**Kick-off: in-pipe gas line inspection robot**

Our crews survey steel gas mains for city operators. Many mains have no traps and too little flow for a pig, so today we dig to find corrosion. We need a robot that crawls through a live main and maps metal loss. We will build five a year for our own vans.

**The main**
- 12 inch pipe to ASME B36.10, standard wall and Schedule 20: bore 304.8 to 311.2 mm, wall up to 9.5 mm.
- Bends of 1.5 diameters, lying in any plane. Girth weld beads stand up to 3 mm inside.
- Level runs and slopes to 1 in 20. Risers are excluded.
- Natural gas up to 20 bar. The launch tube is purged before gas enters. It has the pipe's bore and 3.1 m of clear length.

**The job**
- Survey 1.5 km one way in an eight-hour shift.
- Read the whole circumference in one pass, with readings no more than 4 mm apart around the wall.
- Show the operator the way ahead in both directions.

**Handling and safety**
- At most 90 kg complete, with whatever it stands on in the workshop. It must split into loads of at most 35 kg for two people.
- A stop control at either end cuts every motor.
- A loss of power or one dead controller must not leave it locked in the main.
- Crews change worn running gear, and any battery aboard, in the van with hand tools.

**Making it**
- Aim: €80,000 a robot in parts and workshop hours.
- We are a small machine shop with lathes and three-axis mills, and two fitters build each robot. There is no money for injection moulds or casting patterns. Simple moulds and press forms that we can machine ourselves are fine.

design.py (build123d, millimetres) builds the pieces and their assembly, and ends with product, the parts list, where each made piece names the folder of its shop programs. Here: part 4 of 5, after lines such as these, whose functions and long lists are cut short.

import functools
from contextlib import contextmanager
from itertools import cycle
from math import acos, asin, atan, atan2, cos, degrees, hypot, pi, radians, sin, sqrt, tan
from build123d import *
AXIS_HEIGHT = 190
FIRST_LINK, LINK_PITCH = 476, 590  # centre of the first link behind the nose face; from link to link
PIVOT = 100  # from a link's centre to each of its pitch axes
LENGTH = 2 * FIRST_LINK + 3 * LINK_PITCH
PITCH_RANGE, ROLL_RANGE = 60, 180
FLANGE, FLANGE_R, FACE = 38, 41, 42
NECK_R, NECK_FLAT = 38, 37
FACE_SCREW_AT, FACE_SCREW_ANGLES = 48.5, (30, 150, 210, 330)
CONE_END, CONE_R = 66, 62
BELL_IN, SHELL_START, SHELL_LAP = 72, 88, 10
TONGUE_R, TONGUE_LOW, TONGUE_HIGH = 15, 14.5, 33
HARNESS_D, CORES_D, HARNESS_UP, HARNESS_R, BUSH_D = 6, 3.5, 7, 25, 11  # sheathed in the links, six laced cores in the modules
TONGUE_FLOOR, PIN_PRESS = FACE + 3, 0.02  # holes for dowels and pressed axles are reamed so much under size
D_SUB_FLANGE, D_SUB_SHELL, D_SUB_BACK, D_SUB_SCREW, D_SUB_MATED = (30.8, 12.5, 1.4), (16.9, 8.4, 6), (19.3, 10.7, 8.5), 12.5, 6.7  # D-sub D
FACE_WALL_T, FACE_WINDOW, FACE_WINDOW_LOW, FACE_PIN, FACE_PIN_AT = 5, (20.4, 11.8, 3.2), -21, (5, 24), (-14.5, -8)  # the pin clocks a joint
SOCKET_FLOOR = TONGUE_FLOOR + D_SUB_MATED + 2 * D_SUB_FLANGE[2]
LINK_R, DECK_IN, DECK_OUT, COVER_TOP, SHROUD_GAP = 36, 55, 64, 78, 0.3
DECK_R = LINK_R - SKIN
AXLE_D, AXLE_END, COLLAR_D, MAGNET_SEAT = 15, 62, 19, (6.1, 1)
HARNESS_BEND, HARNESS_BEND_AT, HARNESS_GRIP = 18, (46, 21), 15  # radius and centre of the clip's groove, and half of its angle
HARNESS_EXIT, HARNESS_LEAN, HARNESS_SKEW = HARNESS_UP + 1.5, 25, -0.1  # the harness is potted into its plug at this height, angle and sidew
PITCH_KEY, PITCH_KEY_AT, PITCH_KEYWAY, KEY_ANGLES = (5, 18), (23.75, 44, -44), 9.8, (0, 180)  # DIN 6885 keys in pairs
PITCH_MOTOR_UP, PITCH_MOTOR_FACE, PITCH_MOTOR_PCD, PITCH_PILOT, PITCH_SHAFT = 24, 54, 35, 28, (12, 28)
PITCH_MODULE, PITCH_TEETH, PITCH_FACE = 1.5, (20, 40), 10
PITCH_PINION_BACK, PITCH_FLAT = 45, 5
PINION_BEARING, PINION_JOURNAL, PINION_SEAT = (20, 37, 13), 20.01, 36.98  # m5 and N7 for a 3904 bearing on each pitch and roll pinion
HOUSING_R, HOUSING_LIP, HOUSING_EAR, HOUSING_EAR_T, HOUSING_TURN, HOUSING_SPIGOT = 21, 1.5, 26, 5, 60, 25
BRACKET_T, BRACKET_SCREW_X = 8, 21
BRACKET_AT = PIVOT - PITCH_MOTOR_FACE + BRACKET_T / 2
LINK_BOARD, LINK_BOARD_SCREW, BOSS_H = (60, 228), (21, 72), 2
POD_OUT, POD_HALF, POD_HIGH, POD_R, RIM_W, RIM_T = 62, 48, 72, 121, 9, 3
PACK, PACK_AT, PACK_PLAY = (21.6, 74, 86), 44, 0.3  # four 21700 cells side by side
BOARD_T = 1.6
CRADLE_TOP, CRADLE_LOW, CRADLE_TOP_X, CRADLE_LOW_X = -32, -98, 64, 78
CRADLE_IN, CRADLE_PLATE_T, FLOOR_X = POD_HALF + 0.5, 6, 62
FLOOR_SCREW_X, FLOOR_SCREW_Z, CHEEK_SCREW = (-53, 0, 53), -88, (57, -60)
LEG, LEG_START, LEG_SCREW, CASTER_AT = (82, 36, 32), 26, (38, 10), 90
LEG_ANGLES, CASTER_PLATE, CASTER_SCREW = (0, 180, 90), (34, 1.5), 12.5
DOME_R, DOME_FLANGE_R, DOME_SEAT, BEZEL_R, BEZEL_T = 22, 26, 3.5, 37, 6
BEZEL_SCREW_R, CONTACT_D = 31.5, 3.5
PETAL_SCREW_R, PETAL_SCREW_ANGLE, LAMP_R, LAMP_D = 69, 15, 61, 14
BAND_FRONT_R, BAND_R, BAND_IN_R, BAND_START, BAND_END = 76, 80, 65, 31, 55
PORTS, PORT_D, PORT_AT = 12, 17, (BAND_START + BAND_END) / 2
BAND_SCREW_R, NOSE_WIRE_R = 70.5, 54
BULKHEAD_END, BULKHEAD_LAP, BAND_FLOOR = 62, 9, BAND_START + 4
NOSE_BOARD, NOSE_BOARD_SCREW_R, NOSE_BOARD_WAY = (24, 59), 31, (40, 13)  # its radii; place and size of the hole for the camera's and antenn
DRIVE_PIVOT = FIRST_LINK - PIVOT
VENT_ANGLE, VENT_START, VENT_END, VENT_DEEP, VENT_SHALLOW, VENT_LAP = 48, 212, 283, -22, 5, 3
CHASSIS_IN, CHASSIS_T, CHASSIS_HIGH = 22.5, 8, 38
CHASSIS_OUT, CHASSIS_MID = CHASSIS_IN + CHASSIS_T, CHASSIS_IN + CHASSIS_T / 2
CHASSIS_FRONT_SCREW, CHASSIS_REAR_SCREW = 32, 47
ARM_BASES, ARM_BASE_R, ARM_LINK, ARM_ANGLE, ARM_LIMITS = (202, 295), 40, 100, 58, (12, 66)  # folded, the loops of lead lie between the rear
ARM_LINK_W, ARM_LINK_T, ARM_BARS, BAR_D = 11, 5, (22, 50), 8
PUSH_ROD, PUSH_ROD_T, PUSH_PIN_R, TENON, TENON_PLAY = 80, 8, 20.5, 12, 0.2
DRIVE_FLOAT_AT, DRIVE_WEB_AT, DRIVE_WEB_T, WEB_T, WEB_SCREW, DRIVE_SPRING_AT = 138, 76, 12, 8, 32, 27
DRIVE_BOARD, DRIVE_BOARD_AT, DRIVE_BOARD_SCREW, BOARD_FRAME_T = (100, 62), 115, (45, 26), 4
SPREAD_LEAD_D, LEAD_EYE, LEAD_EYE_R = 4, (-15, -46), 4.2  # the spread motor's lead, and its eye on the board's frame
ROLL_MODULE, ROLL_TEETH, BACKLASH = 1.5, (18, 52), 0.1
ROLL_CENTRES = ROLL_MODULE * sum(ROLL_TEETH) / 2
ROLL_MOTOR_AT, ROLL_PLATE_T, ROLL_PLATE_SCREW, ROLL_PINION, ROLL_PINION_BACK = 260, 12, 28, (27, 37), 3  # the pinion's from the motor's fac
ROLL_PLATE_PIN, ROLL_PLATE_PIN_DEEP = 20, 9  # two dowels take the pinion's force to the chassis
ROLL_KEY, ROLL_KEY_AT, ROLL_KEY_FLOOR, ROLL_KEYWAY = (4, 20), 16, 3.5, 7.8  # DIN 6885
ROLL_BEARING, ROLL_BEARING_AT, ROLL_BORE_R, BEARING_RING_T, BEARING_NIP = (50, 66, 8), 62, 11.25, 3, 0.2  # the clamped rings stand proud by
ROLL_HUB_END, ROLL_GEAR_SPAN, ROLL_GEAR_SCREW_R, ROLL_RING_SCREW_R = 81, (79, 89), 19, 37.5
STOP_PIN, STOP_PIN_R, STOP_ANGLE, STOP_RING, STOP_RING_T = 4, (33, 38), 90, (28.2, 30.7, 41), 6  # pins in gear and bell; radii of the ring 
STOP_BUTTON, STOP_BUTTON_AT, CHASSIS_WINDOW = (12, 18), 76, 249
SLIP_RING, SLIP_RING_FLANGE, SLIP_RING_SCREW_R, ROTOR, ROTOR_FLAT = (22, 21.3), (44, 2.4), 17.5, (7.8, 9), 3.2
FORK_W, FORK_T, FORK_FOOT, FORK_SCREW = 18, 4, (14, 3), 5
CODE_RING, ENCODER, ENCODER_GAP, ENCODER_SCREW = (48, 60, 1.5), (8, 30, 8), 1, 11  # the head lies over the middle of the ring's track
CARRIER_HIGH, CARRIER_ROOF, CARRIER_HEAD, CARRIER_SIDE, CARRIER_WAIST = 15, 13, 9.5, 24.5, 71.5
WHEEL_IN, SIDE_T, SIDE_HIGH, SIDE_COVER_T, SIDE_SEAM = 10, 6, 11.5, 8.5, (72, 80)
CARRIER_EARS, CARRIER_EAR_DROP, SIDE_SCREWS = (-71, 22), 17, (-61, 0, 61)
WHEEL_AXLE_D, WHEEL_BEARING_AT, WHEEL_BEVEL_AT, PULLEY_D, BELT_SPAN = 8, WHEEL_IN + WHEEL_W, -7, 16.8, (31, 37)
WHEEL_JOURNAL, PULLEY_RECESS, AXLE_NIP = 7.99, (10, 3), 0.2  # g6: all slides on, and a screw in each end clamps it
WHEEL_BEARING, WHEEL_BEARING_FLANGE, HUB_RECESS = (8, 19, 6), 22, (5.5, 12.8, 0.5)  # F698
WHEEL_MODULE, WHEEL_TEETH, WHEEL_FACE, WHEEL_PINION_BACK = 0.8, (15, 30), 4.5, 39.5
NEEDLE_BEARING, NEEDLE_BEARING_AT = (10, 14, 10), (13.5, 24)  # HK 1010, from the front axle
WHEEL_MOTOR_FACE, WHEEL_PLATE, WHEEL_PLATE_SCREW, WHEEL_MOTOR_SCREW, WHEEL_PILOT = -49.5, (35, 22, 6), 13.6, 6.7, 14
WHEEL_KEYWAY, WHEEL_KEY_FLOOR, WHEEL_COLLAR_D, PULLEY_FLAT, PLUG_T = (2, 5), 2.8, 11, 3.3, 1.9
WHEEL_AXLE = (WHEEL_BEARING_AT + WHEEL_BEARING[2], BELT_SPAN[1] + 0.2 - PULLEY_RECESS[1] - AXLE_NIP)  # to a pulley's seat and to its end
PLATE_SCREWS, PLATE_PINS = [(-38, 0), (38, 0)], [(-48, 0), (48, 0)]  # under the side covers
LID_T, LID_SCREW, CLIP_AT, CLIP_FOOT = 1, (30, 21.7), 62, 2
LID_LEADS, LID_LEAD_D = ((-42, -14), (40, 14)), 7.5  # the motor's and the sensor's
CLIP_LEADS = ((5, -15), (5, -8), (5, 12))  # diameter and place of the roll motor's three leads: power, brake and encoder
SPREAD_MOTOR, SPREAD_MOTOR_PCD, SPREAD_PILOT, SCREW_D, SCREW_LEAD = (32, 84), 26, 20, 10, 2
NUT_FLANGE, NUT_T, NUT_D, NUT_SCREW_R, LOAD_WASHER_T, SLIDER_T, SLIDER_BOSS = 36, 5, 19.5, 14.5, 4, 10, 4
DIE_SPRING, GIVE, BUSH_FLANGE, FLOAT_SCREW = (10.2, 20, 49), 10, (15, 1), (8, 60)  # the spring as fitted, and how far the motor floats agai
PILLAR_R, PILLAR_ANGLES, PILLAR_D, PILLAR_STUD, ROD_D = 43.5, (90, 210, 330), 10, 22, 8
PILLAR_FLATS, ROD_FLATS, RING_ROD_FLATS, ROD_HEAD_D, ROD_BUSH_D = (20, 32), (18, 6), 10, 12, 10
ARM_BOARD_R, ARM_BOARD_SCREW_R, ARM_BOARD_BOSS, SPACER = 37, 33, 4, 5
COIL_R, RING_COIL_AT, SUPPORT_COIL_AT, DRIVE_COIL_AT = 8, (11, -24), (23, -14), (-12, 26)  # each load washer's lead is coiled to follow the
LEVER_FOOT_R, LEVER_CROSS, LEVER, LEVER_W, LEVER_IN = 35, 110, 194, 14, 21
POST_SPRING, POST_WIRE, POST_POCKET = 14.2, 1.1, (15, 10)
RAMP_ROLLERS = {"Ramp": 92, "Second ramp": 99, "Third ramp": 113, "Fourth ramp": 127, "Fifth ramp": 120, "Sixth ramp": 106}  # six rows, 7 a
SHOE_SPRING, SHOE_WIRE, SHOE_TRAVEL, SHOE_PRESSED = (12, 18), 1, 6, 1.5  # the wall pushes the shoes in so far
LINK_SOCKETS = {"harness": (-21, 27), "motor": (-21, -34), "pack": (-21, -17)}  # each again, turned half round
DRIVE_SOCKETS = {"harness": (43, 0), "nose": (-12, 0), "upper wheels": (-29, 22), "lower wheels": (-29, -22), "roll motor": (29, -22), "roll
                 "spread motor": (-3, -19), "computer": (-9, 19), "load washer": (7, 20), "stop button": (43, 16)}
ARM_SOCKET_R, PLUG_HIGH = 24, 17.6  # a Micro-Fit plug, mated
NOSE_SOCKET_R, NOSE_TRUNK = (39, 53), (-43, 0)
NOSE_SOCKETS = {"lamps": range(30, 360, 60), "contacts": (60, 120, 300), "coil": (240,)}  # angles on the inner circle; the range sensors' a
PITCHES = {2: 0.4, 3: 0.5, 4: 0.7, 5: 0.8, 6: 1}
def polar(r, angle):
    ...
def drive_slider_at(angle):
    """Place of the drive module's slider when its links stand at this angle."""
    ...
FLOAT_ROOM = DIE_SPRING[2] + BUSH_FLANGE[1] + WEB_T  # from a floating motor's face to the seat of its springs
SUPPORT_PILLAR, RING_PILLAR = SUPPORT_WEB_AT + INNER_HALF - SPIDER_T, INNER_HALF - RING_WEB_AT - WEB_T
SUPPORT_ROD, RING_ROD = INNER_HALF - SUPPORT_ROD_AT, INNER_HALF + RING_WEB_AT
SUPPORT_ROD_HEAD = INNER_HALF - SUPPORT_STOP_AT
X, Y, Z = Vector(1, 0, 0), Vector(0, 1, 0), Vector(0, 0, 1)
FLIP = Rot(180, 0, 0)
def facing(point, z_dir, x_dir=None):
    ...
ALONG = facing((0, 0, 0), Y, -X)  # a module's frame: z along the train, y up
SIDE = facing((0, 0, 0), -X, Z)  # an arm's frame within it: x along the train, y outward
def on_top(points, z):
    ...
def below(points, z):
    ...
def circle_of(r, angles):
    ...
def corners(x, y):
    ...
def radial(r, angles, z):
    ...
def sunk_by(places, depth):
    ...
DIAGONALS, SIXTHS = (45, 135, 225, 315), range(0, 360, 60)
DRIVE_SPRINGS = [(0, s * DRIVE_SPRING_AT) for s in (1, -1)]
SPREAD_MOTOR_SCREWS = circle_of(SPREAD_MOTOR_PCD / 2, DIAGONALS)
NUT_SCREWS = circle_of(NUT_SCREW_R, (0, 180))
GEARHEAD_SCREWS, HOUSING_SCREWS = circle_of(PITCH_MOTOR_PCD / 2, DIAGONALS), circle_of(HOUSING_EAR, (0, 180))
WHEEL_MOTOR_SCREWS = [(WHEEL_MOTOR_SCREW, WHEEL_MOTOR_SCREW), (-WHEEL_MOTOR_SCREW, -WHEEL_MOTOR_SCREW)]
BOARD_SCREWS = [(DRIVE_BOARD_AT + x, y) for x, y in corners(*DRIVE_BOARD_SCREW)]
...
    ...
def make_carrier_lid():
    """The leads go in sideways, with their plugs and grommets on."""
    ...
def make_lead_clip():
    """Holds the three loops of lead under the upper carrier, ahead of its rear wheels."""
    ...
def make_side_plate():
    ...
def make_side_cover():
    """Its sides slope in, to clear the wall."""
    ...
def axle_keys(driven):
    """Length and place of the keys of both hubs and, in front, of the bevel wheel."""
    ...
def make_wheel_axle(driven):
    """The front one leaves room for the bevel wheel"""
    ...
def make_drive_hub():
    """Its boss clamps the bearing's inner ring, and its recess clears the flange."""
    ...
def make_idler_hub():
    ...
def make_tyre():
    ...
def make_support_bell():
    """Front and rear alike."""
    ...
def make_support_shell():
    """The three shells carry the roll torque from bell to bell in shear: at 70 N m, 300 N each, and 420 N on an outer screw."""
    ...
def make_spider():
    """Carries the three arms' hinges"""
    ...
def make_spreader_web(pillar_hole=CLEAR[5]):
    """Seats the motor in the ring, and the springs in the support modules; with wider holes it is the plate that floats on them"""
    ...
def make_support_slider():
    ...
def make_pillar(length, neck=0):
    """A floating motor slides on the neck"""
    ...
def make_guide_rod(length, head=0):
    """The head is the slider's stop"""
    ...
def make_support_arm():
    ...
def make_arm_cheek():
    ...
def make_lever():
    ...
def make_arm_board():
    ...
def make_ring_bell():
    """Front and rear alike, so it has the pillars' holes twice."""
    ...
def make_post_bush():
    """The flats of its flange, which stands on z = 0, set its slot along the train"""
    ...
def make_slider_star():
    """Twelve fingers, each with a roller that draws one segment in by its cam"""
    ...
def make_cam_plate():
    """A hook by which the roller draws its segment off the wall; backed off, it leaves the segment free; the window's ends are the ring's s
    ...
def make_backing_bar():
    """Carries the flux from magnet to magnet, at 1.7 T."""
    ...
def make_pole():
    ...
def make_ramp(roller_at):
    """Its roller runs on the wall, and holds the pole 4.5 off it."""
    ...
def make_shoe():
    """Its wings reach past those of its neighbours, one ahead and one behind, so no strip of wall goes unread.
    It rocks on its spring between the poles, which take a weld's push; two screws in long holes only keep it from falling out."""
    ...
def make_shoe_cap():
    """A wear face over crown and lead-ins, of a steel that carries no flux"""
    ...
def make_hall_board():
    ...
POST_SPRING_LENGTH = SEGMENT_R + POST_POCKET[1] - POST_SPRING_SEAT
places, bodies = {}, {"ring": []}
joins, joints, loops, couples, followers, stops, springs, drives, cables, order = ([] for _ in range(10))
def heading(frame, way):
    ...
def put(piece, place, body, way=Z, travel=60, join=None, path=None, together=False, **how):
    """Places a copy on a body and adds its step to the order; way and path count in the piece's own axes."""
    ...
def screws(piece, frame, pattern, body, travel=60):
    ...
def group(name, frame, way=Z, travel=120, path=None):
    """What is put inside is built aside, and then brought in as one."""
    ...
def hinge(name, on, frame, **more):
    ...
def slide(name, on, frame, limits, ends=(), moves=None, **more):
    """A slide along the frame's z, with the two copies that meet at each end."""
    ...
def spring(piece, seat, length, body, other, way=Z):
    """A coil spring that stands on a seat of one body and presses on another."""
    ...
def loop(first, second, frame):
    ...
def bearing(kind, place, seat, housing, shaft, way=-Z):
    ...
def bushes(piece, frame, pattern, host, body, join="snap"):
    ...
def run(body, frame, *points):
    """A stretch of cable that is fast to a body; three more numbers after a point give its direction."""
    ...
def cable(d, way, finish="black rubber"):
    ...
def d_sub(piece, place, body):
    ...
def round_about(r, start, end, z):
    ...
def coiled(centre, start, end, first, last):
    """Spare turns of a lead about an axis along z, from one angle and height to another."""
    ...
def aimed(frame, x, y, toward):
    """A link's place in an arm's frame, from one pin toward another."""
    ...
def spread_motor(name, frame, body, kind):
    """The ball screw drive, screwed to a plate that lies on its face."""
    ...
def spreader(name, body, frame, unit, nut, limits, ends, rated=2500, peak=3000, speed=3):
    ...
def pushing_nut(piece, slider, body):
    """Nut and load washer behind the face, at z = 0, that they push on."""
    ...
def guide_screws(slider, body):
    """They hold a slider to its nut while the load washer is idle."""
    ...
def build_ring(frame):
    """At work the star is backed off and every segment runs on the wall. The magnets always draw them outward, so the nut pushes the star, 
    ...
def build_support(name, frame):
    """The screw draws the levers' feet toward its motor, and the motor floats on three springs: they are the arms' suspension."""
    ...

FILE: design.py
def build_cradle(name, frame, swivels):
    put("Cradle floor", frame, name)
    for angle in (0, 180):
        put("Cradle cheek", frame * Rot(0, 0, angle), name, X)
    for angle in (0, 180):
        side = frame * Rot(0, 0, angle)
        put("Cradle plate", side * facing((0, CRADLE_IN, 0), Y, -X), name)
        screws("Button screw M4x12", side, sunk_by(FLOOR_SCREWS, -CRADLE_PLATE_T), name)
        screws("Tapping screw 3.5x16", side, [facing((s * CHEEK_SCREW[0], CRADLE_IN + CRADLE_PLATE_T, CHEEK_SCREW[1]), Y) for s in (1, -1)], name)
    for k, (angle, swivel) in enumerate(zip(LEG_ANGLES, swivels)):
        leg, caster = frame * Rot(0, 0, angle) * Pos(0, 0, CRADLE_LOW - LEG[2]), f"{name} caster {k + 1}"
        kind = "Brake caster" if angle == 90 else "Ball caster"
        put("Cradle leg", leg, name, -Z)
        screws("Cap screw M5x40", leg, below(LEG_SCREWS, 0), name)
        place = leg * Pos(CASTER_AT, 0) * Rot(0, 0, swivel - angle) * FLIP
        put(f"{kind} stem", leg * Pos(CASTER_AT, 0) * FLIP, name)
        put(kind, place, caster, together=True)
        for x, y in CASTER_SCREWS:  # the caster is swung clear of each in turn
            put("Button screw M4x8", leg * Pos(x, y, -CASTER_PLATE[1]) * FLIP, name, path=[(0, 0, 8.05), (3 * (x - CASTER_AT), -3 * y, 0)])
        hinge(caster, name, place)


def pinion_unit(seat, body, piece, place, shaft, screw):
    """A pinion, pressed into its bearing and housing, goes on the shaft of the gearmotor under the seat."""
    with group(f"{shaft} housing", seat):
        inner = bearing("Pinion bearing", seat * Pos(0, 0, HOUSING_LIP), put("Pinion housing", seat, body), body, shaft, Z)[1]
        pinion = put(piece, place, shaft, heading(place.inverse() * seat, Z), join=(inner, "press"))
    screws(screw, seat, on_top(HOUSING_SCREWS, HOUSING_EAR_T), body)
    return pinion

def build_link(name, frame, front, rear, swivels):
    """A steering link between the bodies front and rear; the one at the rear is nearer the ring."""
    ends = [(frame * Pos(0, -PIVOT) * Rot(0, 0, -90), -1, front, "front"), (frame * Pos(0, PIVOT) * Rot(0, 0, 90), 1, rear, "rear")]
    wheels, pinions, motors, inners = {}, {}, {}, {}

    def deck(side):
        place = frame if side > 0 else frame * Rot(0, 180, 0)
        with group(f"{name} deck {side + 2}", place):
            copy = put("Deck", place, name)
            for pivot, _, module, end in ends:
                inners[side, end] = bearing("Pitch bearing", pivot * (Rot(0, 0, 0) if side > 0 else FLIP) * Pos(0, 0, DECK_IN), copy, name, module)[1]
        return place

    def axle(pivot, side, module, end):
        with group(f"{name} {end} axle", pivot, travel=140):
            copy = put("Pitch axle", pivot, module)
            for at in (PITCH_KEY_AT[0], side * PITCH_KEY_AT[1]):
                for angle in KEY_ANGLES:
                    put("Key 5x18", pivot * Rot(0, 0, angle) * facing((AXLE_D / 2 - 3, 0, at), X, Z), module, travel=20)
            tongue = pivot * Rot(0, 0, -90) * ALONG
            put("Dowel 5x24", tongue * Pos(*FACE_PIN_AT, FLANGE), module, join=(put("Tongue", tongue, module, Y, join=(copy, "press")), "press"))
            d_sub("Harness plug", tongue * Pos(0, HARNESS_UP, TONGUE_FLOOR), module)
            wheels[end] = put("Pitch bevel wheel", pivot * facing((0, 0, side * PITCH_MOTOR_UP), Z * side, -X), module)
            put("Axle spacer", pivot * facing((0, 0, -side * TONGUE_HIGH), Z * -side), module)
            put("Angle magnet", pivot * Pos(0, 0, AXLE_END - MAGNET_SEAT[1]), module, join=(copy, "glue"))  # magnetised across
        return copy

    bottom = deck(-1)
    axles = {"front": axle(*ends[0])}
    with group(f"{name} motors", frame, travel=140):
        for pivot, side, module, end in ends:
            bracket, pinion = pivot * facing((-PITCH_MOTOR_FACE, 0, 0), X, Y * side), f"{name} {end} pinion"
            motor = bracket * Pos(0, PITCH_MOTOR_UP)
            with group(f"{name} {end} motor", pivot, X, 140):
                put("Motor bracket", bracket, name)
                motors[end] = [put("Pitch motor", motor, name, -Z), put("Pitch motor shaft", motor * Rot(0, 0, 90), pinion, together=True)]
                screws("Countersunk screw M4x16", motor, on_top(GEARHEAD_SCREWS, BRACKET_T), name)
                apex = pivot * facing((0, 0, side * PITCH_MOTOR_UP), -X, Z * side)
                pinions[end] = pinion_unit(motor * Pos(0, 0, BRACKET_T) * Rot(0, 0, HOUSING_TURN), name, "Pitch bevel pinion", apex, pinion, "Cap screw M4x12")
            hinge(pinion, name, apex * Pos(0, 0, PITCH_MOTOR_FACE))
    axles["rear"] = axle(*ends[1])
    top = deck(1)
    joins.extend([inner, axles[end], "press"] for (_, end), inner in inners.items())
    for place in (bottom, top):
        screws("Countersunk screw M4x16", place, on_top(corners(BRACKET_SCREW_X, BRACKET_AT), DECK_OUT), name)
    for angle in (0, 180):
        side = frame * Rot(0, 0, angle)
        with group(f"{name} shroud {angle // 180 + 1}", side, X):
            put("Link shroud", side, name)
            put("Harness clip", side, name, -X, 20)
            screws("Tapping screw 2.9x9.5", side, HARNESS_CLIP_SCREWS, name)
        screws("Countersunk screw M3x8", side, SHROUD_SCREWS, name)
        with group(f"{name} pod {angle // 180 + 1}", side, X):
            pod = put("Pod", side, name)
            put("Battery pack", side * Pos(PACK_AT, 0), name, -X, join=(pod, "glue"))  # with silicone
            for turn in (Rot(0, 0, 0), FLIP):
                put("Pod rim", side * turn * Pos(0, RIM_W - POD_HALF), name, X, join=(pod, "glue"))
        screws("Cap screw M4x12", side, POD_SCREWS, name)
    put("Link board", top * Pos(0, 0, DECK_OUT + BOSS_H), name)  # plugged first, with the leads drawn up through the deck
    screws("Cap screw M3x6", top, on_top(corners(*LINK_BOARD_SCREW), DECK_OUT + BOSS_H + BOARD_T), name)
    for place, cover in ((top, "Top cover"), (bottom, "Bottom cover")):
        put(cover, place, name)
        screws("Countersunk screw M4x20", place, on_top(COVER_SCREWS, COVER_TOP), name)
    with group(f"{name} cradle", frame, -Z):
        build_cradle(name, frame, swivels)
    screws("Cap screw M4x40", frame, below(HOLD_DOWNS, CRADLE_LOW), name)
    for pivot, side, module, end in ends:
        joint = f"{name} {end} pitch"
        on, moves, axis = (name, module, pivot) if end == "front" else (module, name, pivot * FLIP)
        hinge(joint, on, axis, moves=moves, range=[-PITCH_RANGE, PITCH_RANGE])
        couples.append({"follows": f"{name} {end} pinion", "drive": joint, "ratio": -side * PITCH_TEETH[1] / PITCH_TEETH[0], "between": [pinions[end], wheels[end]]})
        drives.append({"joint": joint, "by": motors[end], "rated": 34, "peak": 47, "speed": 10, "brake": True})
    board_at = DECK_OUT + BOSS_H
    for _, side, module, _ in ends:
        half = frame * Rot(0, 0, 90 - 90 * side)
        x, y = LINK_SOCKETS["motor"]
        cable(4, run(name, half, (-15, y, side * PITCH_MOTOR_UP + 14), *[(-26, y, 20)] * (side < 0), (x, y, board_at, 0, 0, 1)))
        x, y = LINK_SOCKETS["pack"]
        for d, across, up, finish in ((2.5, 1.5, -1, "red rubber"), (2.5, -1.5, -1, "black rubber"), (2, 0, 2, "white rubber")):  # plus, minus and thermistor
            out = (PACK[0] / 2 - PACK_AT, 28 + across, 4 + 2 * up, 0.3, -1, 0), (-28.5 + across, 0, 12 + 2 * up), (-27 + across, y + 3 + up, 32)  # spare, to draw the pod off
            cable(d, run(name, half, *out, (x + across, y + up, board_at - PLUG_HIGH, 0, 0, 1), (x + across, y + up, board_at, 0, 0, 1)), finish)
        x, y = LINK_SOCKETS["harness"]
        wall = HARNESS_D / 2 - DECK_R
        to_clip = [(wall + off, *on_bend(HARNESS_BEND, a), 0, *polar(1, a - 90)) for off, a in ((1, 80), (0.2, 35), (0, 2 - HARNESS_GRIP))]
        bight = (-30.5, PIVOT - 38, -1), (-27.5, PIVOT - 31.5, -15.5), (-21.5, PIVOT - 17.5, -23.5), (-15.5, PIVOT - 2, -21.5), (-8, PIVOT + 12, -12.5)  # it hangs between tongue and bevel wheel
        to_plug = (-1.5, PIVOT + 22.5, -1), (0, PIVOT + TONGUE_FLOOR - D_SUB_BACK[2], HARNESS_EXIT, HARNESS_SKEW, *polar(1, HARNESS_LEAN))
        cable(HARNESS_D, run(name, half, (x, y, board_at, 0, 0, -1), (x - 3, y + 4, 48), *to_clip, *bight) + run(module, half, *to_plug))


def build_carrier(name, frame, upper):
    """With covers and end screws out, pulleys, side plates and wheels slide off; that bares the motor's screws, and the motor draws back out of its pinion."""
    front, rear, pinion = f"{name} front wheels", f"{name} rear wheels", f"{name} pinion"
    body = put("Carrier body", frame, name)
    motor, apex = frame * WHEEL_MOTOR, frame * facing((*AXLES[0], 0), X, Z)
    for at in NEEDLE_BEARING_AT[::-1]:
        put("Needle bearing", apex * Pos(0, 0, at), name, -Z, 55, join=(body, "press"))
    with group(f"{name} motor", frame, path=[(7.8, 0, 0), (0, -40, 0)]):
        unit = [put("Wheel motor", motor, name), put("Wheel motor shaft", motor, pinion, together=True)]
        put("Wheel motor plate", motor, name)
        screws("Cap screw M2x8", motor, on_top(WHEEL_MOTOR_SCREWS, WHEEL_PLATE[2] - 2.2), name)
    screws("Countersunk screw M3x20", frame, WHEEL_PLATE_SCREWS, name)
    pinion_copy = put("Wheel bevel pinion", apex, pinion, -Z)  # its teeth's thrust keeps it against the end of the flat
    put("Head plug", frame * facing((AXLES[0][0] - CARRIER_HIGH, 0, 0), -X), name, join=(body, "press"))
    for wheels, at in zip((front, rear), AXLES):
        place = frame * Pos(*at)
        with group(f"{wheels} axle", place, -Z, 70):
            put("Front axle" if wheels == front else "Rear axle", place, wheels)
            for length, key_at in axle_keys(wheels == front):
                put(f"Key 2x{length}", place * facing((WHEEL_KEY_FLOOR, 0, key_at), X, Z), wheels, travel=10)
        if wheels == front:
            bevel = put("Wheel bevel wheel", place, wheels)
            put("Gear cap", place * Pos(0, 0, CARRIER_HEAD), name, join=(body, "press"))
        for hand, turn in (("left", Rot(0, 0, 0)), ("right", FLIP)):
            with group(f"{wheels} {hand}", place * turn):
                hub = put("Drive hub", place * turn * Pos(0, 0, WHEEL_IN), wheels)
                put("Drive tyre", place * turn * Pos(0, 0, WHEEL_IN), wheels, in_place="poured", join=(hub, "overmould"))  # polyurethane of 95 Shore A, moulded on the knurled and primed hub
        hinge(wheels, name, place)
    sides = (frame, frame * FLIP)
    for k, side in enumerate(sides):
        for x, y in PLATE_PINS:
            put("Dowel 3x10", side * Pos(x, y, CARRIER_SIDE - SIDE_T), name, travel=20, join=(body, "press"))
        with group(f"{name} side {k + 1}", side):
            plate = put("Side plate", frame * Pos(0, 0, -CHASSIS_OUT if k else CARRIER_SIDE), name)
            for wheels, at in zip((front, rear), AXLES):
                bearing("Wheel bearing", side * Pos(*at, WHEEL_BEARING_AT), plate, name, wheels)
        screws("Cap screw M3x12", side, on_top(PLATE_SCREWS, CHASSIS_OUT), name)
    for side in sides:  # a belt on each side
        pulleys = [put("Pulley", side * Pos(*at), wheels) for wheels, at in zip((front, rear), AXLES)]
        for wheels, at in zip((front, rear), AXLES):
            put("Flanged screw M4x8", side * Pos(*at, WHEEL_AXLE[1] + AXLE_NIP), wheels)
        couples.append({"follows": rear, "drive": front, "between": pulleys[::-1], "belt": put("Belt", side, name, travel=20)})
        put("Side cover", side * Pos(0, 0, CARRIER_SIDE + SIDE_T), name)
        screws("Countersunk screw M3x20", side, on_top([(x, 0) for x in SIDE_SCREWS], CARRIER_SIDE + SIDE_T + SIDE_COVER_T), name)
    if upper:
        put("Gas sensor", frame, name, -Y, join=(body, "glue"))
    with group(f"{name} lid", frame * LID):
        put("Carrier lid", frame * LID, name)
        for x, y in LID_LEADS:
            put("Lid grommet", frame * LID * Pos(x, y), name, travel=20)
    screws("Button screw M3x6", frame * LID, on_top(LID_SCREWS + CLIP_SCREWS * (not upper), LID_T), name)
    if upper:
        put("Lead clip", frame * LID * Pos(0, 0, LID_T), name)
        screws("Button screw M3x8", frame * LID, on_top(CLIP_SCREWS, LID_T + CLIP_FOOT), name)
    hinge(pinion, name, apex * Pos(0, 0, WHEEL_MOTOR_FACE - AXLES[0][0]))
    couples.append({"follows": pinion, "drive": front, "ratio": -WHEEL_TEETH[1] / WHEEL_TEETH[0], "between": [pinion_copy, bevel]})
    drives.append({"joint": front, "by": unit, "rated": 3.6, "peak": 5.4, "speed": 310, "brake": True})


def carrier_frame(arm):
    back, up = polar(ARM_LINK, ARM_ANGLE)
    return arm * Pos(ARM_BASES[1] - back - CARRIER_EARS[1], ARM_BASE_R + up + CARRIER_EAR_DROP)


def build_drive_arm(name, body, arm, upper):
    links = [arm * Pos(x, ARM_BASE_R) * Rot(0, 0, 180 - ARM_ANGLE) for x in ARM_BASES]
    pairs = [f"{name} front links", f"{name} rear links"]
    put("Cross bar", links[1] * Pos(ARM_BARS[1], 0), pairs[1], travel=70)
    for place, pair, bar, piece in zip(links, pairs, ARM_BARS, ("Front arm link", "Rear arm link")):
        for turn in (Rot(0, 0, 0), FLIP):
            side = place * turn * Pos(0, 0, CHASSIS_OUT)
            put(piece, side * Pos(0, 0, 0.2), pair, travel=50)
            put("Shoulder screw", side, body, travel=50)
        if pair == pairs[0]:
            put("Cross bar", place * Pos(bar, 0), pair, -Y, 40)
        for turn in (Rot(0, 0, 0), FLIP):
            put("Button screw M4x12", place * turn * Pos(bar, 0, CHASSIS_OUT + 0.2 + ARM_LINK_T), pair, travel=50)
        hinge(pair, body, place)
    with group(name, arm, Y):
        build_carrier(name, carrier_frame(arm), upper)
    for turn in (Rot(0, 0, 0), FLIP):
        screws("Shoulder screw", Location(), [place * turn * Pos(ARM_LINK, 0, CHASSIS_OUT) for place in links], name)
    hinge(name, pairs[1], links[1] * Pos(ARM_LINK, 0))
    loop(pairs[0], name, links[0] * Pos(ARM_LINK, 0))
    loop(f"{name} rod", pairs[1], links[1] * Pos(ARM_BARS[1], 0))


def drive_socket(name, under=False):
    """A socket of the drive board in the upper arm's frame, and the way that a lead runs into it."""
    x, y = DRIVE_SOCKETS[name]
    return DRIVE_BOARD_AT + x, y, CHASSIS_OUT + BOARD_FRAME_T + BOARD_T * (not under), 0, 0, 1 if under else -1


def into_plug(name, aside=0):
    """A lead's last stretch, straight down through a Micro-Fit plug on the drive board."""
    x, y, z, *down = drive_socket(name)
    return (x + aside, y, z + PLUG_HIGH, *down), (x + aside, y, z, *down)


def service_loop(name, arm, lead, z):
    """An arch of spare lead behind the upper arm. Its top is clipped to the carrier, so it keeps clear of the wheels at every spread."""
    (d, at), carrier = CLIP_LEADS[lead], f"{name} upper carrier"
    top, r = -CARRIER_HIGH - LID_T - CLIP_FOOT - d / 2, 3 * d + 1
    clipped = run(carrier, carrier_frame(arm), (CLIP_AT - r, top - r, at, 0, 1, 0), (CLIP_AT, top, at, 1, 0, 0), (CLIP_AT + r, top - r, (2 * at + z) / 3, 0.05, -1, 0))
    return run(name, arm, (279, 52, z, 0.1, 1, 0)) + run(f"{carrier} rear links", arm, (275.5, 80, (at + z) / 2)) + clipped + run(name, arm, (297, 60, z + 2, -0.35, -1, 0))


def wire_nose(name, frame):
    """The leads from the front run under the board, and come up through its middle."""
    board, ways = frame * NOSE_BOARD_PLACE, [(s * NOSE_WIRE_R, 0, BAND_START + 2, 0, 0, 1) for s in (1, -1)]
    under, over, rising = BAND_FLOOR + SPACER / 2, BAND_END - 3, NOSE_BOARD[0] - 3

    def socket(circle, angle):
        return run(name, board, *[(*polar(NOSE_SOCKET_R[circle], angle), BOARD_T + up, 0, 0, -1) for up in (6.5, 0)])

    def through_board(start, end):
        inward = (*polar(rising + 5, start), under, *polar(-1, start), 0)
        return run(name, frame, inward, (*polar(rising, start), under + 6, 0, 0, 1), *round_about(29, start, end, over)) + socket(0, end)

    for angle in PORT_ANGLES:
        cable(1.5, run(name, frame, (*polar(BAND_IN_R + 2, angle), PORT_AT + 2), (*polar(NOSE_SOCKET_R[1] + 4.6, angle), over + 0.7, *polar(-1, angle), 0)) + socket(1, angle))
    for k, (x, y) in enumerate(CONTACTS):  # plus and minus in pairs
        way = run(name, frame, (x, y, BEZEL_T + 1), (x, y, BAND_START + 2, 0, 0, 1))
        cable(1.5, way + through_board(30 + 60 * k, NOSE_SOCKETS["contacts"][k // 2]), ("red rubber", "black rubber")[k % 2])
    for angle in NOSE_SOCKETS["lamps"]:
        side = 180 * (90 <= angle < 270) + 360 * (angle >= 270)
        lamp = run(name, frame * Rot(0, 0, angle) * LAMP, (0, 0, -6), (0, 0, -9))
        behind = run(name, frame, *round_about(51, angle + (8 if angle < side else -8), side, BAND_START - 3)[:-1], ways[side == 180], (*polar(NOSE_WIRE_R - 6, side), under))
        cable(1.2, lamp + behind + through_board(side, angle))
    cable(1.5, run(name, frame, (*polar(46, 195), BAND_START - 6), ways[1], (*polar(NOSE_WIRE_R - 6, 190), under)) + through_board(195, *NOSE_SOCKETS["coil"]))
    trunk = run(name, board, *[(*NOSE_TRUNK, BOARD_T + up, 0, 0, 1) for up in (0, PLUG_HIGH)])
    cable(4.5, trunk + run(name, frame * SIDE, (73, 0, 55.5, 0.1, 0, 1), (88, 0, 68, 1, 0, 0), *into_plug("nose")))
    to_computer = run(name, frame, (NOSE_BOARD_WAY[0] + 1, 0, BAND_END - 8, 0, 0, 1), (NOSE_WIRE_R - 7, 0, DRIVE_BOARD_AT - 40))
    cable(3, run(name, frame, (6, 0, 34, 1, 0, 0.5), (31, 0, under, 1, 0, 0)) + to_computer)
    for angle in (0, 180):
        aerial = run(name, frame * Rot(0, 0, angle), (PETAL_SCREW_R - 1, 0, 24), (61, 0, 26), (NOSE_WIRE_R, 0, BAND_START + 2, -0.4, 0, 1))
        below_board = [(-47, 5, under, 1, 1, 0), *round_about(46, 150, 30, under), (NOSE_BOARD_WAY[0] + 3, 6, under, -0.3, -1, 0)] if angle else [(NOSE_BOARD_WAY[0] + 7, 0, under, -1, 0, 0)]
        cable(1.2, aerial + run(name, frame, *below_board) + to_computer)


def wire_drive(name, frame, arms):
    arm, window = frame * SIDE, CHASSIS_WINDOW
    for (carrier, place), which, up in zip(arms.items(), ("upper wheels", "lower wheels"), (1, -1)):
        x, z = LID_LEADS[0]
        motor = run(carrier, carrier_frame(place), (25, -3, -12.5), (x + 18, -5, -13.8), (x, -CARRIER_HIGH - 0.5, z, -0.25, -1, 0))
        cable(4.5, motor + run(name, arm, (92, up * 45, 16, -0.5, -up * 0.2, 0.8), (86, up * 45, 38), (86, up * 34, 53, 0, -up, 0), drive_socket(which)))
    carrier, place = next(iter(arms.items()))
    x, z = LID_LEADS[1]
    sensor = run(carrier, carrier_frame(place), (x - 6, -4, z), (x, -CARRIER_HIGH - LID_T - 2, z, 0, -1, 0)) + run(f"{carrier} rear links", arm, (258, 84, 24))
    cable(3, sensor + run(name, arm, (256, 46, 17), (window, 23, 20), (window - 8, 22, 38), (window - 40, 24, 48, -1, 0, 0), (165, 25, 52), drive_socket("gas sensor")))
    for k, z in enumerate((-16, -4, 12)):
        y = 6 + 6 * k
        start, along = ((b, a - ROLL_CENTRES) for a, b in (polar(r, 42 + 14 * k) for r in (21, 24)))  # they leave the motor's side, and lie along it
        out = run(name, arm, (170, *start, 1, 0.4, 0.4), (190, *along, 1, 0, 0), (228, *along, 1, 0, 0), (window, y + 6, -27, 1, 0, 1.2), (266, y + 16, (2 * z - 14) / 3))
        back = run(name, arm, (283, 44, z + 5.5), (262, 36 - 3 * (2 - k), z / 2 + 10), (window - 1, y, 29), (window - 30, y - 10, 54), (164 + 3 * k, -21 + 2 * k, 68.5, -1, -0.1, 0), *into_plug("roll motor", 3 * k - 3))
        cable(CLIP_LEADS[k][0], out + service_loop(name, arm, k, z) + back)
    head = ENCODER_FACE - ENCODER[0] / 2, 6, TRACK_R + ENCODER[2] / 2
    cable(3, run(name, arm, (*head, 0, 0, 1), (head[0] - 11, 12, 42, -1, 0.5, 0), (window - 20, 27, 42), (185, 19, 46), (157, 15, 54, -1, 0, 0), drive_socket("roll encoder")))
    eye = [(DRIVE_BOARD_AT + LEAD_EYE[0], LEAD_EYE[1], CHASSIS_OUT + up, 0, 0, 1) for up in (0, BOARD_FRAME_T)]
    swinging = run(f"{name} float", arm, (104, -6, 14.8, 0, -1, 0.15), (102.5, -29, 13.5, -0.1, -1, 0)) + run(name, arm, (101, -41, 18.5))  # this bow follows the floating motor
    cable(SPREAD_LEAD_D, swinging + run(name, arm, *eye, (96.5, -46, 47), (94.5, -41, 58.5), (98.5, -31.5, 66), (107.5, -23, 64.5), *into_plug("spread motor")))
    x, y, z = drive_socket("computer", True)[:3]
    cable(5, run(name, arm, (x, y, -CHASSIS_OUT, 0, 0, 1), (x, y + 9, -16), (x, CHASSIS_HIGH + 3, 0, 0, 0, 1), (x, y + 9, 16), (x, y, z, 0, 0, 1)))
    washer = drive_slider_at(ARM_ANGLE) - SLIDER_T / 2 - LOAD_WASHER_T / 2
    sensed = run(f"{name} slider", frame, (*polar(NUT_FLANGE / 2, 100), washer), *coiled(DRIVE_COIL_AT, 270, -60, washer - 1, washer - 12))
    cable(2, sensed + run(name, arm, (DRIVE_FLOAT_AT + WEB_T, 23, 17), (DRIVE_FLOAT_AT - 6, 23, 17), drive_socket("load washer", True)))
    end = frame * Pos(0, 0, DRIVE_PIVOT) * Rot(0, 180, 0)
    cable(2, run(name, end * STOP_BUTTON_PLACE, (0, 0, -STOP_BUTTON[1], 0, 0, -1)) + run(name, arm, (270, 6, 52), (185, 8, 54), drive_socket("stop button")))
    wire_nose(name, frame)
    rotor = (DRIVE_PIVOT - ROTOR_END, 0, 0, -1, 0, 0), (window + 4, -2, 16, -0.2, -0.1, 1), (window - 2, -3, 31), (window - 22, -3, 42, -1, 0, 0), (200, -1, 46), (170, 0, 65.5, -1, 0, 0)
    cable(CORES_D, run(name, arm, *rotor, *into_plug("harness")))
    low, high = SOCKET_FLOOR + D_SUB_BACK[2] + 1.5, SLIP_RING_AT - SLIP_RING[1] - 1.5  # the stator's leads, with a turn to spare
    cable(3, run(f"{name} roll hub", end, *[(*polar(ROLL_BORE_R - 1.7, 90 - 45 * k), low + (high - low) * k / 8) for k in range(9)]))


def build_nose(name, frame):
    """It is built and plugged up on the bench, where its board lies open at the back. Only the trunk and the computer's leads then go through the bulkhead."""
    board = frame * NOSE_BOARD_PLACE
    with group(f"{name} nose", frame, -Z):
        band = put("Nose band", frame, name)
        put("Camera", frame, name)
        for place in PORT_PLACES:
            put("Range sensor", frame * place, name, join=(band, "glue"), travel=20)
        put("Locator coil", frame * Pos(0, 0, BAND_START - 13), name, -Z, join=(band, "glue"))
        put("Dome seal", frame * Pos(0, 0, BEZEL_T + 0.575), name, -Z)
        put("Dome", frame, name, -Z)
        with group(f"{name} bezel", frame, -Z):
            bezel = put("Bezel", frame, name)
            for x, y in CONTACTS:
                put("Charge contact", frame * Pos(x, y), name, -Z, join=(bezel, "press"), travel=15)
        screws("Countersunk screw M3x12", frame, below(circle_of(BEZEL_SCREW_R, SIXTHS), 0), name)
        for k, angle in enumerate(range(0, 360, 90)):
            kind, place = ("Side petal", "Top petal")[k % 2], frame * Rot(0, 0, angle)
            with group(f"{name} petal {k + 1}", frame, -Z):
                petal = put(kind, place, name)
                for a in PETAL_LAMPS[kind]:
                    put("Lamp", place * Rot(0, 0, a) * LAMP, name, join=(petal, "glue"), travel=20)
                if kind == "Side petal":
                    put("Antenna", place, name, -Z, 30, join=(petal, "glue"))
            screws("Cap screw M3x12", place, below(PETAL_SCREWS, BAND_START - 4), name)
        screws("Spacer", board, on_top(NOSE_BOARD_SCREWS, -SPACER), name)
        put("Nose board", board, name)
        screws("Cap screw M3x12", board, on_top(NOSE_BOARD_SCREWS, BOARD_T), name)
    screws("Cap screw M4x25", frame, on_top(BAND_SCREWS, BULKHEAD_END + BULKHEAD_LAP), name)

def build_drive(name, frame):
    """The screw pushes the arms out, and its motor floats on two springs: they are the arms' suspension."""
    hub_body, pinion, slider, floating = f"{name} roll hub", f"{name} roll pinion", f"{name} slider", f"{name} float"
    web, float_plate, slider_at = frame * Pos(0, 0, DRIVE_WEB_AT), frame * Pos(0, 0, DRIVE_FLOAT_AT), drive_slider_at(ARM_ANGLE)
    arms = {f"{name} {which} carrier": frame * Rot(0, 0, a) * SIDE for which, a in (("upper", 0), ("lower", 180))}
    float_copy = put("Drive float", float_plate, floating)
    sliding = bushes("Float bush", float_plate * FLIP, DRIVE_SPRINGS[::-1], float_copy, floating, "press")
    unit = spread_motor(name, float_plate, floating, "Drive")
    seats = [web * place for place in on_top(DRIVE_SPRINGS, DRIVE_WEB_T)]
    sleeves = [put("Stop sleeve", seat, name, -Z, 90) for seat in seats]
    for seat in seats:
        spring("Drive spring", seat, DIE_SPRING[2], name, floating, -Z)
    put("Drive web", web, name, -Z)
    keepers = screws("Float screw", float_plate, on_top(DRIVE_SPRINGS, WEB_T - FLOAT_SCREW[1]), name, 130)
    face = frame * Pos(0, 0, slider_at - SLIDER_T / 2)
    nut = pushing_nut("Drive ball nut", face, slider)
    back, up = polar(ARM_BARS[1], ARM_ANGLE)
    with group(slider, frame):
        slider_copy = put("Drive slider", face, slider)
        for carrier, arm in arms.items():
            rod = aimed(arm, slider_at, PUSH_PIN_R, (ARM_BASES[1] - back, ARM_BASE_R + up))
            put("Push rod", rod * Pos(0, 0, -PUSH_ROD_T / 2), f"{carrier} rod", X)
            put("Dowel 5x24", rod * Pos(0, 0, -12), slider, join=(slider_copy, "press"))
            hinge(f"{carrier} rod", slider, rod)
    guide_screws(face, slider)
    board_side, motor_side = (arm * Pos(0, 0, CHASSIS_IN) for arm in arms.values())
    with group(f"{name} board side", board_side):
        plate = put("Chassis plate", board_side, name)
        put("Roll encoder", board_side, name, X)
        screws("Cap screw M3x12", board_side, sunk_by(ENCODER_SCREWS, 3.5 - ENCODER[0]), name)
    with group(f"{name} motor side", motor_side):
        put("Chassis plate", motor_side, name)
        put("Rotor fork", motor_side, name, -Z)
        screws("Button screw M3x8", motor_side, below(FORK_SCREWS, -FORK_FOOT[1]), name)
        motor = frame * Pos(ROLL_CENTRES, 0, ROLL_MOTOR_AT)
        with group(f"{name} roll motor", motor, X):
            motor_plate = put("Roll motor plate", motor, name)
            for at in ROLL_PLATE_PIN_SEATS:
                put("Dowel 5x16", motor * facing(at, -X) * Pos(0, 0, -ROLL_PLATE_PIN_DEEP), name, travel=20, join=(motor_plate, "press"))
            shaft = motor * Rot(0, 0, 180 / ROLL_TEETH[0])
            roll_unit = [put("Roll motor", motor, name, -Z), put("Roll motor shaft", shaft, pinion, together=True)]
            screws("Countersunk screw M4x20", motor, on_top(GEARHEAD_SCREWS, ROLL_PLATE_T), name)
            put("Key 4x20", shaft * facing((ROLL_KEY_FLOOR, 0, ROLL_KEY_AT), X, Z), pinion, path=[(0, 0, 2.6), (40, 0, 0)])
            pinion_copy = pinion_unit(motor * Pos(0, 0, ROLL_PLATE_T) * Rot(0, 0, 90), name, "Roll pinion", shaft, pinion, "Cap screw M4x16")
        screws("Cap screw M5x20", motor_side, below(ROLL_PLATE_SCREWS, 0), name)
    for side in (board_side, motor_side):
        screws("Countersunk screw M4x16", side, on_top(WEB_SCREWS, CHASSIS_T), name)
    put("Board frame", board_side * Pos(DRIVE_BOARD_AT, 0, CHASSIS_T), name)
    put("Drive board", board_side * Pos(DRIVE_BOARD_AT, 0, CHASSIS_T + BOARD_FRAME_T), name)
    put("Computer", motor_side * Pos(DRIVE_BOARD_AT, 0, CHASSIS_T), name, path=[(-20, 0, 0), (0, 0, 60)])
    for side in (board_side, motor_side):
        screws("Cap screw M3x12", side, on_top(BOARD_SCREWS, CHASSIS_T + BOARD_FRAME_T + BOARD_T), name)
    for k, (carrier, arm) in enumerate(arms.items()):
        build_drive_arm(carrier, name, arm, k == 0)
    put("Front bulkhead", frame, name, -Z)
    screws("Countersunk screw M4x16", frame, below(corners(CHASSIS_MID, CHASSIS_FRONT_SCREW), BAND_END), name)
    end = frame * Pos(0, 0, DRIVE_PIVOT) * Rot(0, 180, 0)
    with group(f"{name} roll joint", frame):
        bell = put("Roll bell", end, name)
        bell_pin = put("Dowel 4x16", end * Pos(*BELL_STOP, ROLL_BEARING_AT + BEARING_NIP), name, join=(bell, "press"))
        put("Stop button", end * STOP_BUTTON_PLACE, name, travel=30, join=(bell, "glue"))
        bearing("Roll bearing", end * Pos(0, 0, ROLL_BEARING_AT), None, name, hub_body)
        put("Bearing ring", end, name, -Z)
        screws("Countersunk screw M3x12", end, below(ROLL_RING_SCREWS, ROLL_BEARING_AT - BEARING_RING_T), name)
        with group(f"{name} hub", end, -Z):
            hub = put("Roll hub", end, hub_body)
            for x, y in ROLL_GEAR_PINS:
                put("Dowel 5x16", end * Pos(x, y, ROLL_HUB_END - 10), hub_body, join=(hub, "press"))
        stop_ring = put("Stop ring", end * Pos(0, 0, BELL_IN + 0.5) * Rot(0, 0, STOP_ANGLE + 180), f"{name} stop ring")
        with group(f"{name} gear", end):
            gear_copy = put("Roll gear", end, hub_body)
            put("Dowel 4x16", end * Pos(*GEAR_STOP, ROLL_GEAR_SPAN[1]) * FLIP, hub_body, -Z, join=(gear_copy, "glue"))  # with retaining compound
        screws("Countersunk screw M4x16", end, on_top(ROLL_GEAR_SCREWS, ROLL_GEAR_SPAN[1]), hub_body)
        put("Encoder ring", end * Pos(0, 0, ROLL_GEAR_SPAN[1]), hub_body, join=(gear_copy, "glue"))
        slip_ring = end * Pos(0, 0, SLIP_RING_AT)
        screws("Spacer", slip_ring, on_top(SLIP_RING_SCREWS, -SPACER), hub_body)
        put("Slip ring", slip_ring, hub_body)
        put("Slip ring rotor", slip_ring, name, together=True)
        screws("Button screw M3x12", slip_ring, on_top(SLIP_RING_SCREWS, SLIP_RING_FLANGE[1]), hub_body)
        d_sub("Harness socket", end * FACE_SOCKET, hub_body)
    screws("Countersunk screw M4x16", end, below(corners(CHASSIS_MID, CHASSIS_REAR_SCREW), CONE_END), name)
    put("Bell cover", end, hub_body, -Z)
    build_nose(name, frame)
    for angle in (0, 180):
        side = frame * Rot(0, 0, angle)
        with group(f"{name} shell {angle // 180 + 1}", side, X):
            shell = put("Drive shell", side, name)
            for piece, hand in (("Left vent", 1), ("Right vent", -1)):
                put(piece, side, name, Vector(*polar(1, hand * VENT_ANGLE)), 30, join=(shell, "glue"))
        screws("Countersunk screw M3x8", side, DRIVE_SHELL_SCREWS, name)
    hinge(f"{name} roll", hub_body, frame * Pos(0, 0, DRIVE_PIVOT - CONE_END), moves=name, range=[-ROLL_RANGE, ROLL_RANGE])
    hinge(pinion, name, motor)
    swing = [round(s * STOP_TURN, 1) for s in (-1, 1)]
    hinge(f"{name} stop ring", name, end * Pos(0, 0, BELL_IN), range=swing, slack=True)  # loose: it hangs until the gear's pin takes it along
    stops.extend({"joint": f"{name} stop ring", "at": at, "between": [stop_ring, bell_pin]} for at in swing)
    couples.append({"follows": pinion, "drive": f"{name} roll", "ratio": ROLL_TEETH[1] / ROLL_TEETH[0], "between": [pinion_copy, gear_copy]})
    drives.append({"joint": f"{name} roll", "by": roll_unit, "rated": 50, "peak": 70, "speed": 7, "brake": True})
    slide(f"{name} give", name, float_plate, (-GIVE, 0), ((sliding[0], sleeves[0]), (float_copy, keepers[0])), floating)
    spreader(name, floating, frame * Pos(0, 0, slider_at), unit, nut, [drive_slider_at(a) - slider_at for a in ARM_LIMITS], [(slider_copy, plate)] * 2, 1800, 2300, 3.5)
    wire_drive(name, frame, arms)


def close_face(link, end, body):
    """The four screws that hold a tongue's spigot in its module; plug and socket have met as it went in."""
    screws("Cap screw M5x16", link * Rot(0, 0, 0 if end > 0 else 180) * Pos(0, PIVOT) * ALONG, radial(NECK_FLAT, FACE_SCREW_ANGLES, FACE_SCREW_AT), body)


def build_train():
    build_ring(Pos(0, LENGTH / 2, AXIS_HEIGHT) * ALONG)
    halves = (("front", Pos(0, 0, AXIS_HEIGHT), (190, 250, 200)), ("rear", Pos(0, LENGTH, AXIS_HEIGHT) * Rot(0, 0, 180), (90, 110, 20)))
    for half, frame, swivels in halves:
        support, drive = f"{half} support", f"{half} drive"
        inner, outer = (frame * Pos(0, FIRST_LINK + k * LINK_PITCH) for k in (1, 0))
        with group(f"{half} inner link", frame, -Y):
            build_link(f"{half} inner link", inner, support, "ring", (swivels[0] + 90 * (half == "front"), *swivels[1:]))
        close_face(inner, 1, "ring")
        with group(support, frame, -Y):
            build_support(support, frame * Pos(0, FIRST_LINK + LINK_PITCH / 2) * ALONG)
        close_face(inner, -1, support)
        with group(f"{half} outer link", frame, -Y):
            build_link(f"{half} outer link", outer, f"{drive} roll hub", support, swivels)
        close_face(outer, 1, support)
        with group(drive, frame, -Y):
            build_drive(drive, frame * ALONG)
        close_face(outer, -1, f"{drive} roll hub")


def tree(start="ring"):
    """The joints from the ring outward."""
    return [j for joint in joints if joint["on"] == start for j in (joint, *tree(joint["moves"]))]


def copies(piece, shape):
    return [place * shape for place in places[piece]]


AL6061, AL7075, AL5052, PA12 = "aluminium 6061-T6", "aluminium 7075-T6", "aluminium 5052-H32", "PA12"
CRMO, GEAR_STEEL, STAINLESS = "alloy steel 42CrMo4", "case-hardening steel 16MnCr5", "stainless steel 303"  # the first is bought quenched and tempered
SILVER, SHELL, BLACK = "aluminium", "#d9d9d4 anodised aluminium", "#1d1d20 anodised aluminium"
WHITE, DARK, TAN = "#dcdeda plastic", "#38373a plastic", "#6e5c4c rubber"
PITCH_MOTOR = "DC motor 24 V 30 W with 42 mm gearhead 546:1, 18 Nm (peak 25), power-on brake and encoder"
ROLL_MOTOR = "DC motor 24 V 30 W with 42 mm gearhead 546:1, 18 Nm (peak 25), keyed shaft, power-on brake and encoder"
WHEEL_DRIVE = "DC motor 24 V 34 W with 22 mm gearhead 84:1, 3 Nm, power-on brake and encoder"
ARM_DRIVE = "DC motor 24 V 15 W with 32 mm gearhead 51:1 and ball screw 10x2, 1800 N, power-on brake and encoder"
SPREAD_DRIVE = "DC motor 24 V 15 W with 32 mm gearhead 66:1 and ball screw 10x2, 2500 N, power-on brake and encoder"
PINION_BALLS, CAM_FOLLOWER = "double-row angular ball bearing 3904-2RS, 20x37x13", "needle cam follower 10x6, M5, sealed"
YOKE_ROLLER, CAPSULE = "yoke track roller bearing NATR6-PP, 6x19x12, sealed", "capsule slip ring 22, 12 circuits of 2 A, gold contacts, sealed"


def made(material, finish, **more):
    return {"material": material, "finish": finish, **more}


def bought(name, **more):
    return {"bought": name, **more}


def thread(male, d, start, end, pitch=None):
    return {"male": male, "d": d, "pitch": pitch or PITCHES[d], "from": list(start), "to": list(end)}


def motor_threads(pattern, d):
    return [thread(False, d, (x, y, 0), (x, y, -2.5 * d - 1)) for x, y in pattern]


def nut_threads():
    return [thread(False, 3, (x, y, NUT_T), (x, y, 0)) for x, y in NUT_SCREWS]


def stud(length):
    return [thread(True, 5, (0, 0, length), (0, 0, length + PILLAR_STUD))]


ROD_THREAD = [thread(False, 5, (0, 0, 0), (0, 0, 15.5))]

if __name__ == "__main__":
    build_train()
    tyre, stem, nut = make_tyre(), make_caster_stem(), make_ball_nut()
    die_spring = make_spring(DIE_SPRING[1], (DIE_SPRING[1] - DIE_SPRING[0]) / 2, DIE_SPRING[2])
    spread_case = make_gearmotor(*SPREAD_MOTOR, SPREAD_PILOT, SCREW_D, SPREAD_MOTOR_SCREWS, 3)
    pitch_case = make_gearmotor(42, 112, PITCH_PILOT, PITCH_SHAFT[0], GEARHEAD_SCREWS, 4)
    assembly = Compound(children=[
        *copies("Nose band", make_nose_band()),  # Nose band
        *copies("Bezel", make_bezel()),  # Bezel
        *copies("Charge contact", make_charge_contact()),  # Charge contact
        *copies("Side petal", make_petal("Side petal")),  # Side petal
        *copies("Top petal", make_petal("Top petal")),  # Top petal
        *copies("Front bulkhead", make_front_bulkhead()),  # Front bulkhead
        *copies("Nose board", make_nose_board()),  # Nose board
        *copies("Drive shell", make_drive_shell()),  # Drive shell
        *copies("Left vent", make_vent(1)),  # Left vent
        *copies("Right vent", make_vent(-1)),  # Right vent
        *copies("Chassis plate", make_chassis_plate()),  # Chassis plate
        *copies("Drive web", make_drive_web()),  # Drive web
        *copies("Drive float", make_drive_float()),  # Drive float
        *copies("Drive slider", make_drive_slider()),  # Drive slider
        *copies("Push rod", make_push_rod()),  # Push rod
        *copies("Front arm link", make_arm_link(ARM_BARS[0])),  # Front arm link
        *copies("Rear arm link", make_arm_link(ARM_BARS[1])),  # Rear arm link
        *copies("Cross bar", make_cross_bar(BAR_D - 0.05, CHASSIS_OUT + 0.2)),  # Cross bar
        *copies("Board frame", make_board_frame()),  # Board frame
        *copies("Drive board", make_drive_board()),  # Drive board
        *copies("Roll bell", make_roll_bell()),  # Roll bell
        *copies("Bearing ring", make_bearing_ring()),  # Bearing ring
        *copies("Roll hub", make_roll_hub()),  # Roll hub
        *copies("Roll gear", make_roll_gear()),  # Roll gear
        *copies("Roll pinion", make_roll_pinion()),  # Roll pinion
        *copies("Roll motor plate", make_roll_motor_plate()),  # Roll motor plate
        *copies("Stop ring", make_stop_ring()),  # Stop ring
        *copies("Rotor fork", make_rotor_fork()),  # Rotor fork
        *copies("Carrier body", make_carrier_body()),  # Carrier body
        *copies("Head plug", make_head_plug()),  # Head plug
        *copies("Gear cap", make_gear_cap()),  # Gear cap
        *copies("Wheel motor plate", make_wheel_motor_plate()),  # Wheel motor plate
        *copies("Carrier lid", make_carrier_lid()),  # Carrier lid
        *copies("Lead clip", make_lead_clip()),  # Lead clip
        *copies("Side plate", make_side_plate()),  # Side plate
        *copies("Side cover", make_side_cover()),  # Side cover
        *copies("Front axle", make_wheel_axle(True)),  # Front axle
        *copies("Rear axle", make_wheel_axle(False)),  # Rear axle
        *copies("Drive hub", make_drive_hub()),  # Drive hub
        *copies("Drive tyre", tyre),  # Drive tyre
        *copies("Idler hub", make_idler_hub()),  # Idler hub
        *copies("Idler tyre", tyre),  # Idler tyre
        *copies("Tongue", make_tongue()),  # Tongue
        *copies("Bell cover", make_bell_cover()),  # Bell cover
        *copies("Deck", make_deck()),  # Deck
        *copies("Motor bracket", make_motor_bracket()),  # Motor bracket
        *copies("Pinion housing", make_pinion_housing()),  # Pinion housing
        *copies("Pitch axle", make_pitch_axle()),  # Pitch axle
        *copies("Axle spacer", make_axle_spacer()),  # Axle spacer
        *copies("Link shroud", make_link_shroud()),  # Link shroud
        *copies("Harness clip", make_harness_clip()),  # Harness clip
        *copies("Top cover", make_link_cover()),  # Top cover
        *copies("Bottom cover", make_link_cover(HOLD_DOWNS)),  # Bottom cover
        *copies("Pod", make_pod()),  # Pod
        *copies("Pod rim", make_pod_rim()),  # Pod rim
        *copies("Link board", make_link_board()),  # Link board
        *copies("Cradle floor", make_cradle_floor()),  # Cradle floor
        *copies("Cradle cheek", make_cradle_cheek()),  # Cradle cheek
        *copies("Cradle plate", make_cradle_plate()),  # Cradle plate
        *copies("Cradle leg", make_cradle_leg()),  # Cradle leg
        *copies("Support bell", make_support_bell()),  # Support bell
        *copies("Support shell", make_support_shell()),  # Support shell
        *copies("Spider", make_spider()),  # Spider
        *copies("Spreader web", make_spreader_web()),  # Spreader web
        *copies("Motor float", make_spreader_web(ROD_BUSH_D)),  # Motor float
        *copies("Support slider", make_support_slider()),  # Support slider
        *copies("Support pillar", make_pillar(SUPPORT_PILLAR, FLOAT_ROOM)),  # Support pillar
        *copies("Support guide rod", make_guide_rod(SUPPORT_ROD, SUPPORT_ROD_HEAD)),  # Support guide rod
        *copies("Support arm", make_support_arm()),  # Support arm
        *copies("Arm cheek", make_arm_cheek()),  # Arm cheek
        *copies("Lever", make_lever()),  # Lever
        *copies("Lever axle", make_cross_bar(PILLAR_D + 0.03, LEVER_IN - 0.2)),  # Lever axle
        *copies("Arm board", make_arm_board()),  # Arm board
        *copies("Ring bell", make_ring_bell()),  # Ring bell
        *copies("Post bush", make_post_bush()),  # Post bush
        *copies("Slider star", make_slider_star()),  # Slider star
        *copies("Cam plate", make_cam_plate()),  # Cam plate
        *copies("Ring pillar", make_pillar(RING_PILLAR)),  # Ring pillar
        *copies("Ring guide rod", make_guide_rod(RING_ROD)),  # Ring guide rod
        *copies("Backing bar", make_backing_bar()),  # Backing bar
        *copies("Pole", make_pole()),  # Pole
        *copies("Ramp", make_ramp(RAMP_ROLLERS["Ramp"])),  # Ramp
        *copies("Second ramp", make_ramp(RAMP_ROLLERS["Second ramp"])),  # Second ramp
        *copies("Third ramp", make_ramp(RAMP_ROLLERS["Third ramp"])),  # Third ramp
        *copies("Fourth ramp", make_ramp(RAMP_ROLLERS["Fourth ramp"])),  # Fourth ramp
        *copies("Fifth ramp", make_ramp(RAMP_ROLLERS["Fifth ramp"])),  # Fifth ramp
        *copies("Sixth ramp", make_ramp(RAMP_ROLLERS["Sixth ramp"])),  # Sixth ramp
        *copies("Shoe", make_shoe()),  # Shoe
        *copies("Shoe cap", make_shoe_cap()),  # Shoe cap
        *copies("Hall board", make_hall_board()),  # Hall board
        *copies("Shoe spring", make_spring(SHOE_SPRING[0], SHOE_WIRE, SHOE_SPRING[1])),  # Shoe spring
        *copies("Post spring", make_spring(POST_SPRING, POST_WIRE, POST_SPRING_LENGTH)),  # Post spring
        *copies("Web bush", make_snap_bush(BUSH_D, WEB_T)),  # Web bush
        *copies("Slider bush", make_snap_bush(BUSH_D, SLIDER_T)),  # Slider bush
        *copies("Pitch motor", pitch_case),  # Pitch motor
        *copies("Pitch motor shaft", make_motor_shaft(*PITCH_SHAFT, PITCH_FLAT, PITCH_MOTOR_FACE - PITCH_PINION_BACK)),  # Pitch motor shaft
        *copies("Roll motor", pitch_case),  # Roll motor
        *copies("Roll motor shaft", make_roll_motor_shaft()),  # Roll motor shaft
        *copies("Wheel motor", make_gearmotor(22, 110, WHEEL_PILOT, 4, WHEEL_MOTOR_SCREWS, 2)),  # Wheel motor
        *copies("Wheel motor shaft", make_motor_shaft(4, 13.5, 1.5, WHEEL_MOTOR_FACE - AXLES[0][0] - WHEEL_PINION_BACK)),  # Wheel motor shaft
        *copies("Spread motor", spread_case),  # Spread motor
        *copies("Drive spread motor", spread_case),  # Drive spread motor
        *copies("Drive ball screw", make_ball_screw(114)),  # Drive ball screw
        *copies("Support ball screw", make_ball_screw(115)),  # Support ball screw
        *copies("Ring ball screw", make_ball_screw(100)),  # Ring ball screw
        *copies("Ball nut", nut),  # Ball nut
        *copies("Drive ball nut", nut),  # Drive ball nut
        *copies("Load washer", make_load_washer()),  # Load washer
        *copies("Pitch bevel pinion", make_pitch_pinion()),  # Pitch bevel pinion
        *copies("Pitch bevel wheel", make_pitch_wheel()),  # Pitch bevel wheel
        *copies("Wheel bevel pinion", make_wheel_pinion()),  # Wheel bevel pinion
        *copies("Wheel bevel wheel", make_wheel_bevel()),  # Wheel bevel wheel
        *copies("Pulley", make_pulley()),  # Pulley
        *copies("Belt", make_belt()),  # Belt
        *copies("Pitch bearing outer", make_ring(19.7, 28, 7)),  # Pitch bearing outer
        *copies("Pitch bearing inner", make_ring(15, 19.2, 7)),  # Pitch bearing inner
        *copies("Pinion bearing outer", make_ring(23.8, *PINION_BEARING[1:])),  # Pinion bearing outer
        *copies("Pinion bearing inner", make_ring(PINION_BEARING[0], 23.4, PINION_BEARING[2])),  # Pinion bearing inner
        *copies("Needle bearing", make_ring(*NEEDLE_BEARING)),  # Needle bearing
        *copies("Wheel bearing outer", make_ring(11.9, *WHEEL_BEARING[1:], WHEEL_BEARING_FLANGE)),  # Wheel bearing outer
        *copies("Wheel bearing inner", make_ring(WHEEL_BEARING[0], 11.5, WHEEL_BEARING[2])),  # Wheel bearing inner
        *copies("Roll bearing outer", make_ring(58.2, *ROLL_BEARING[1:])),  # Roll bearing outer
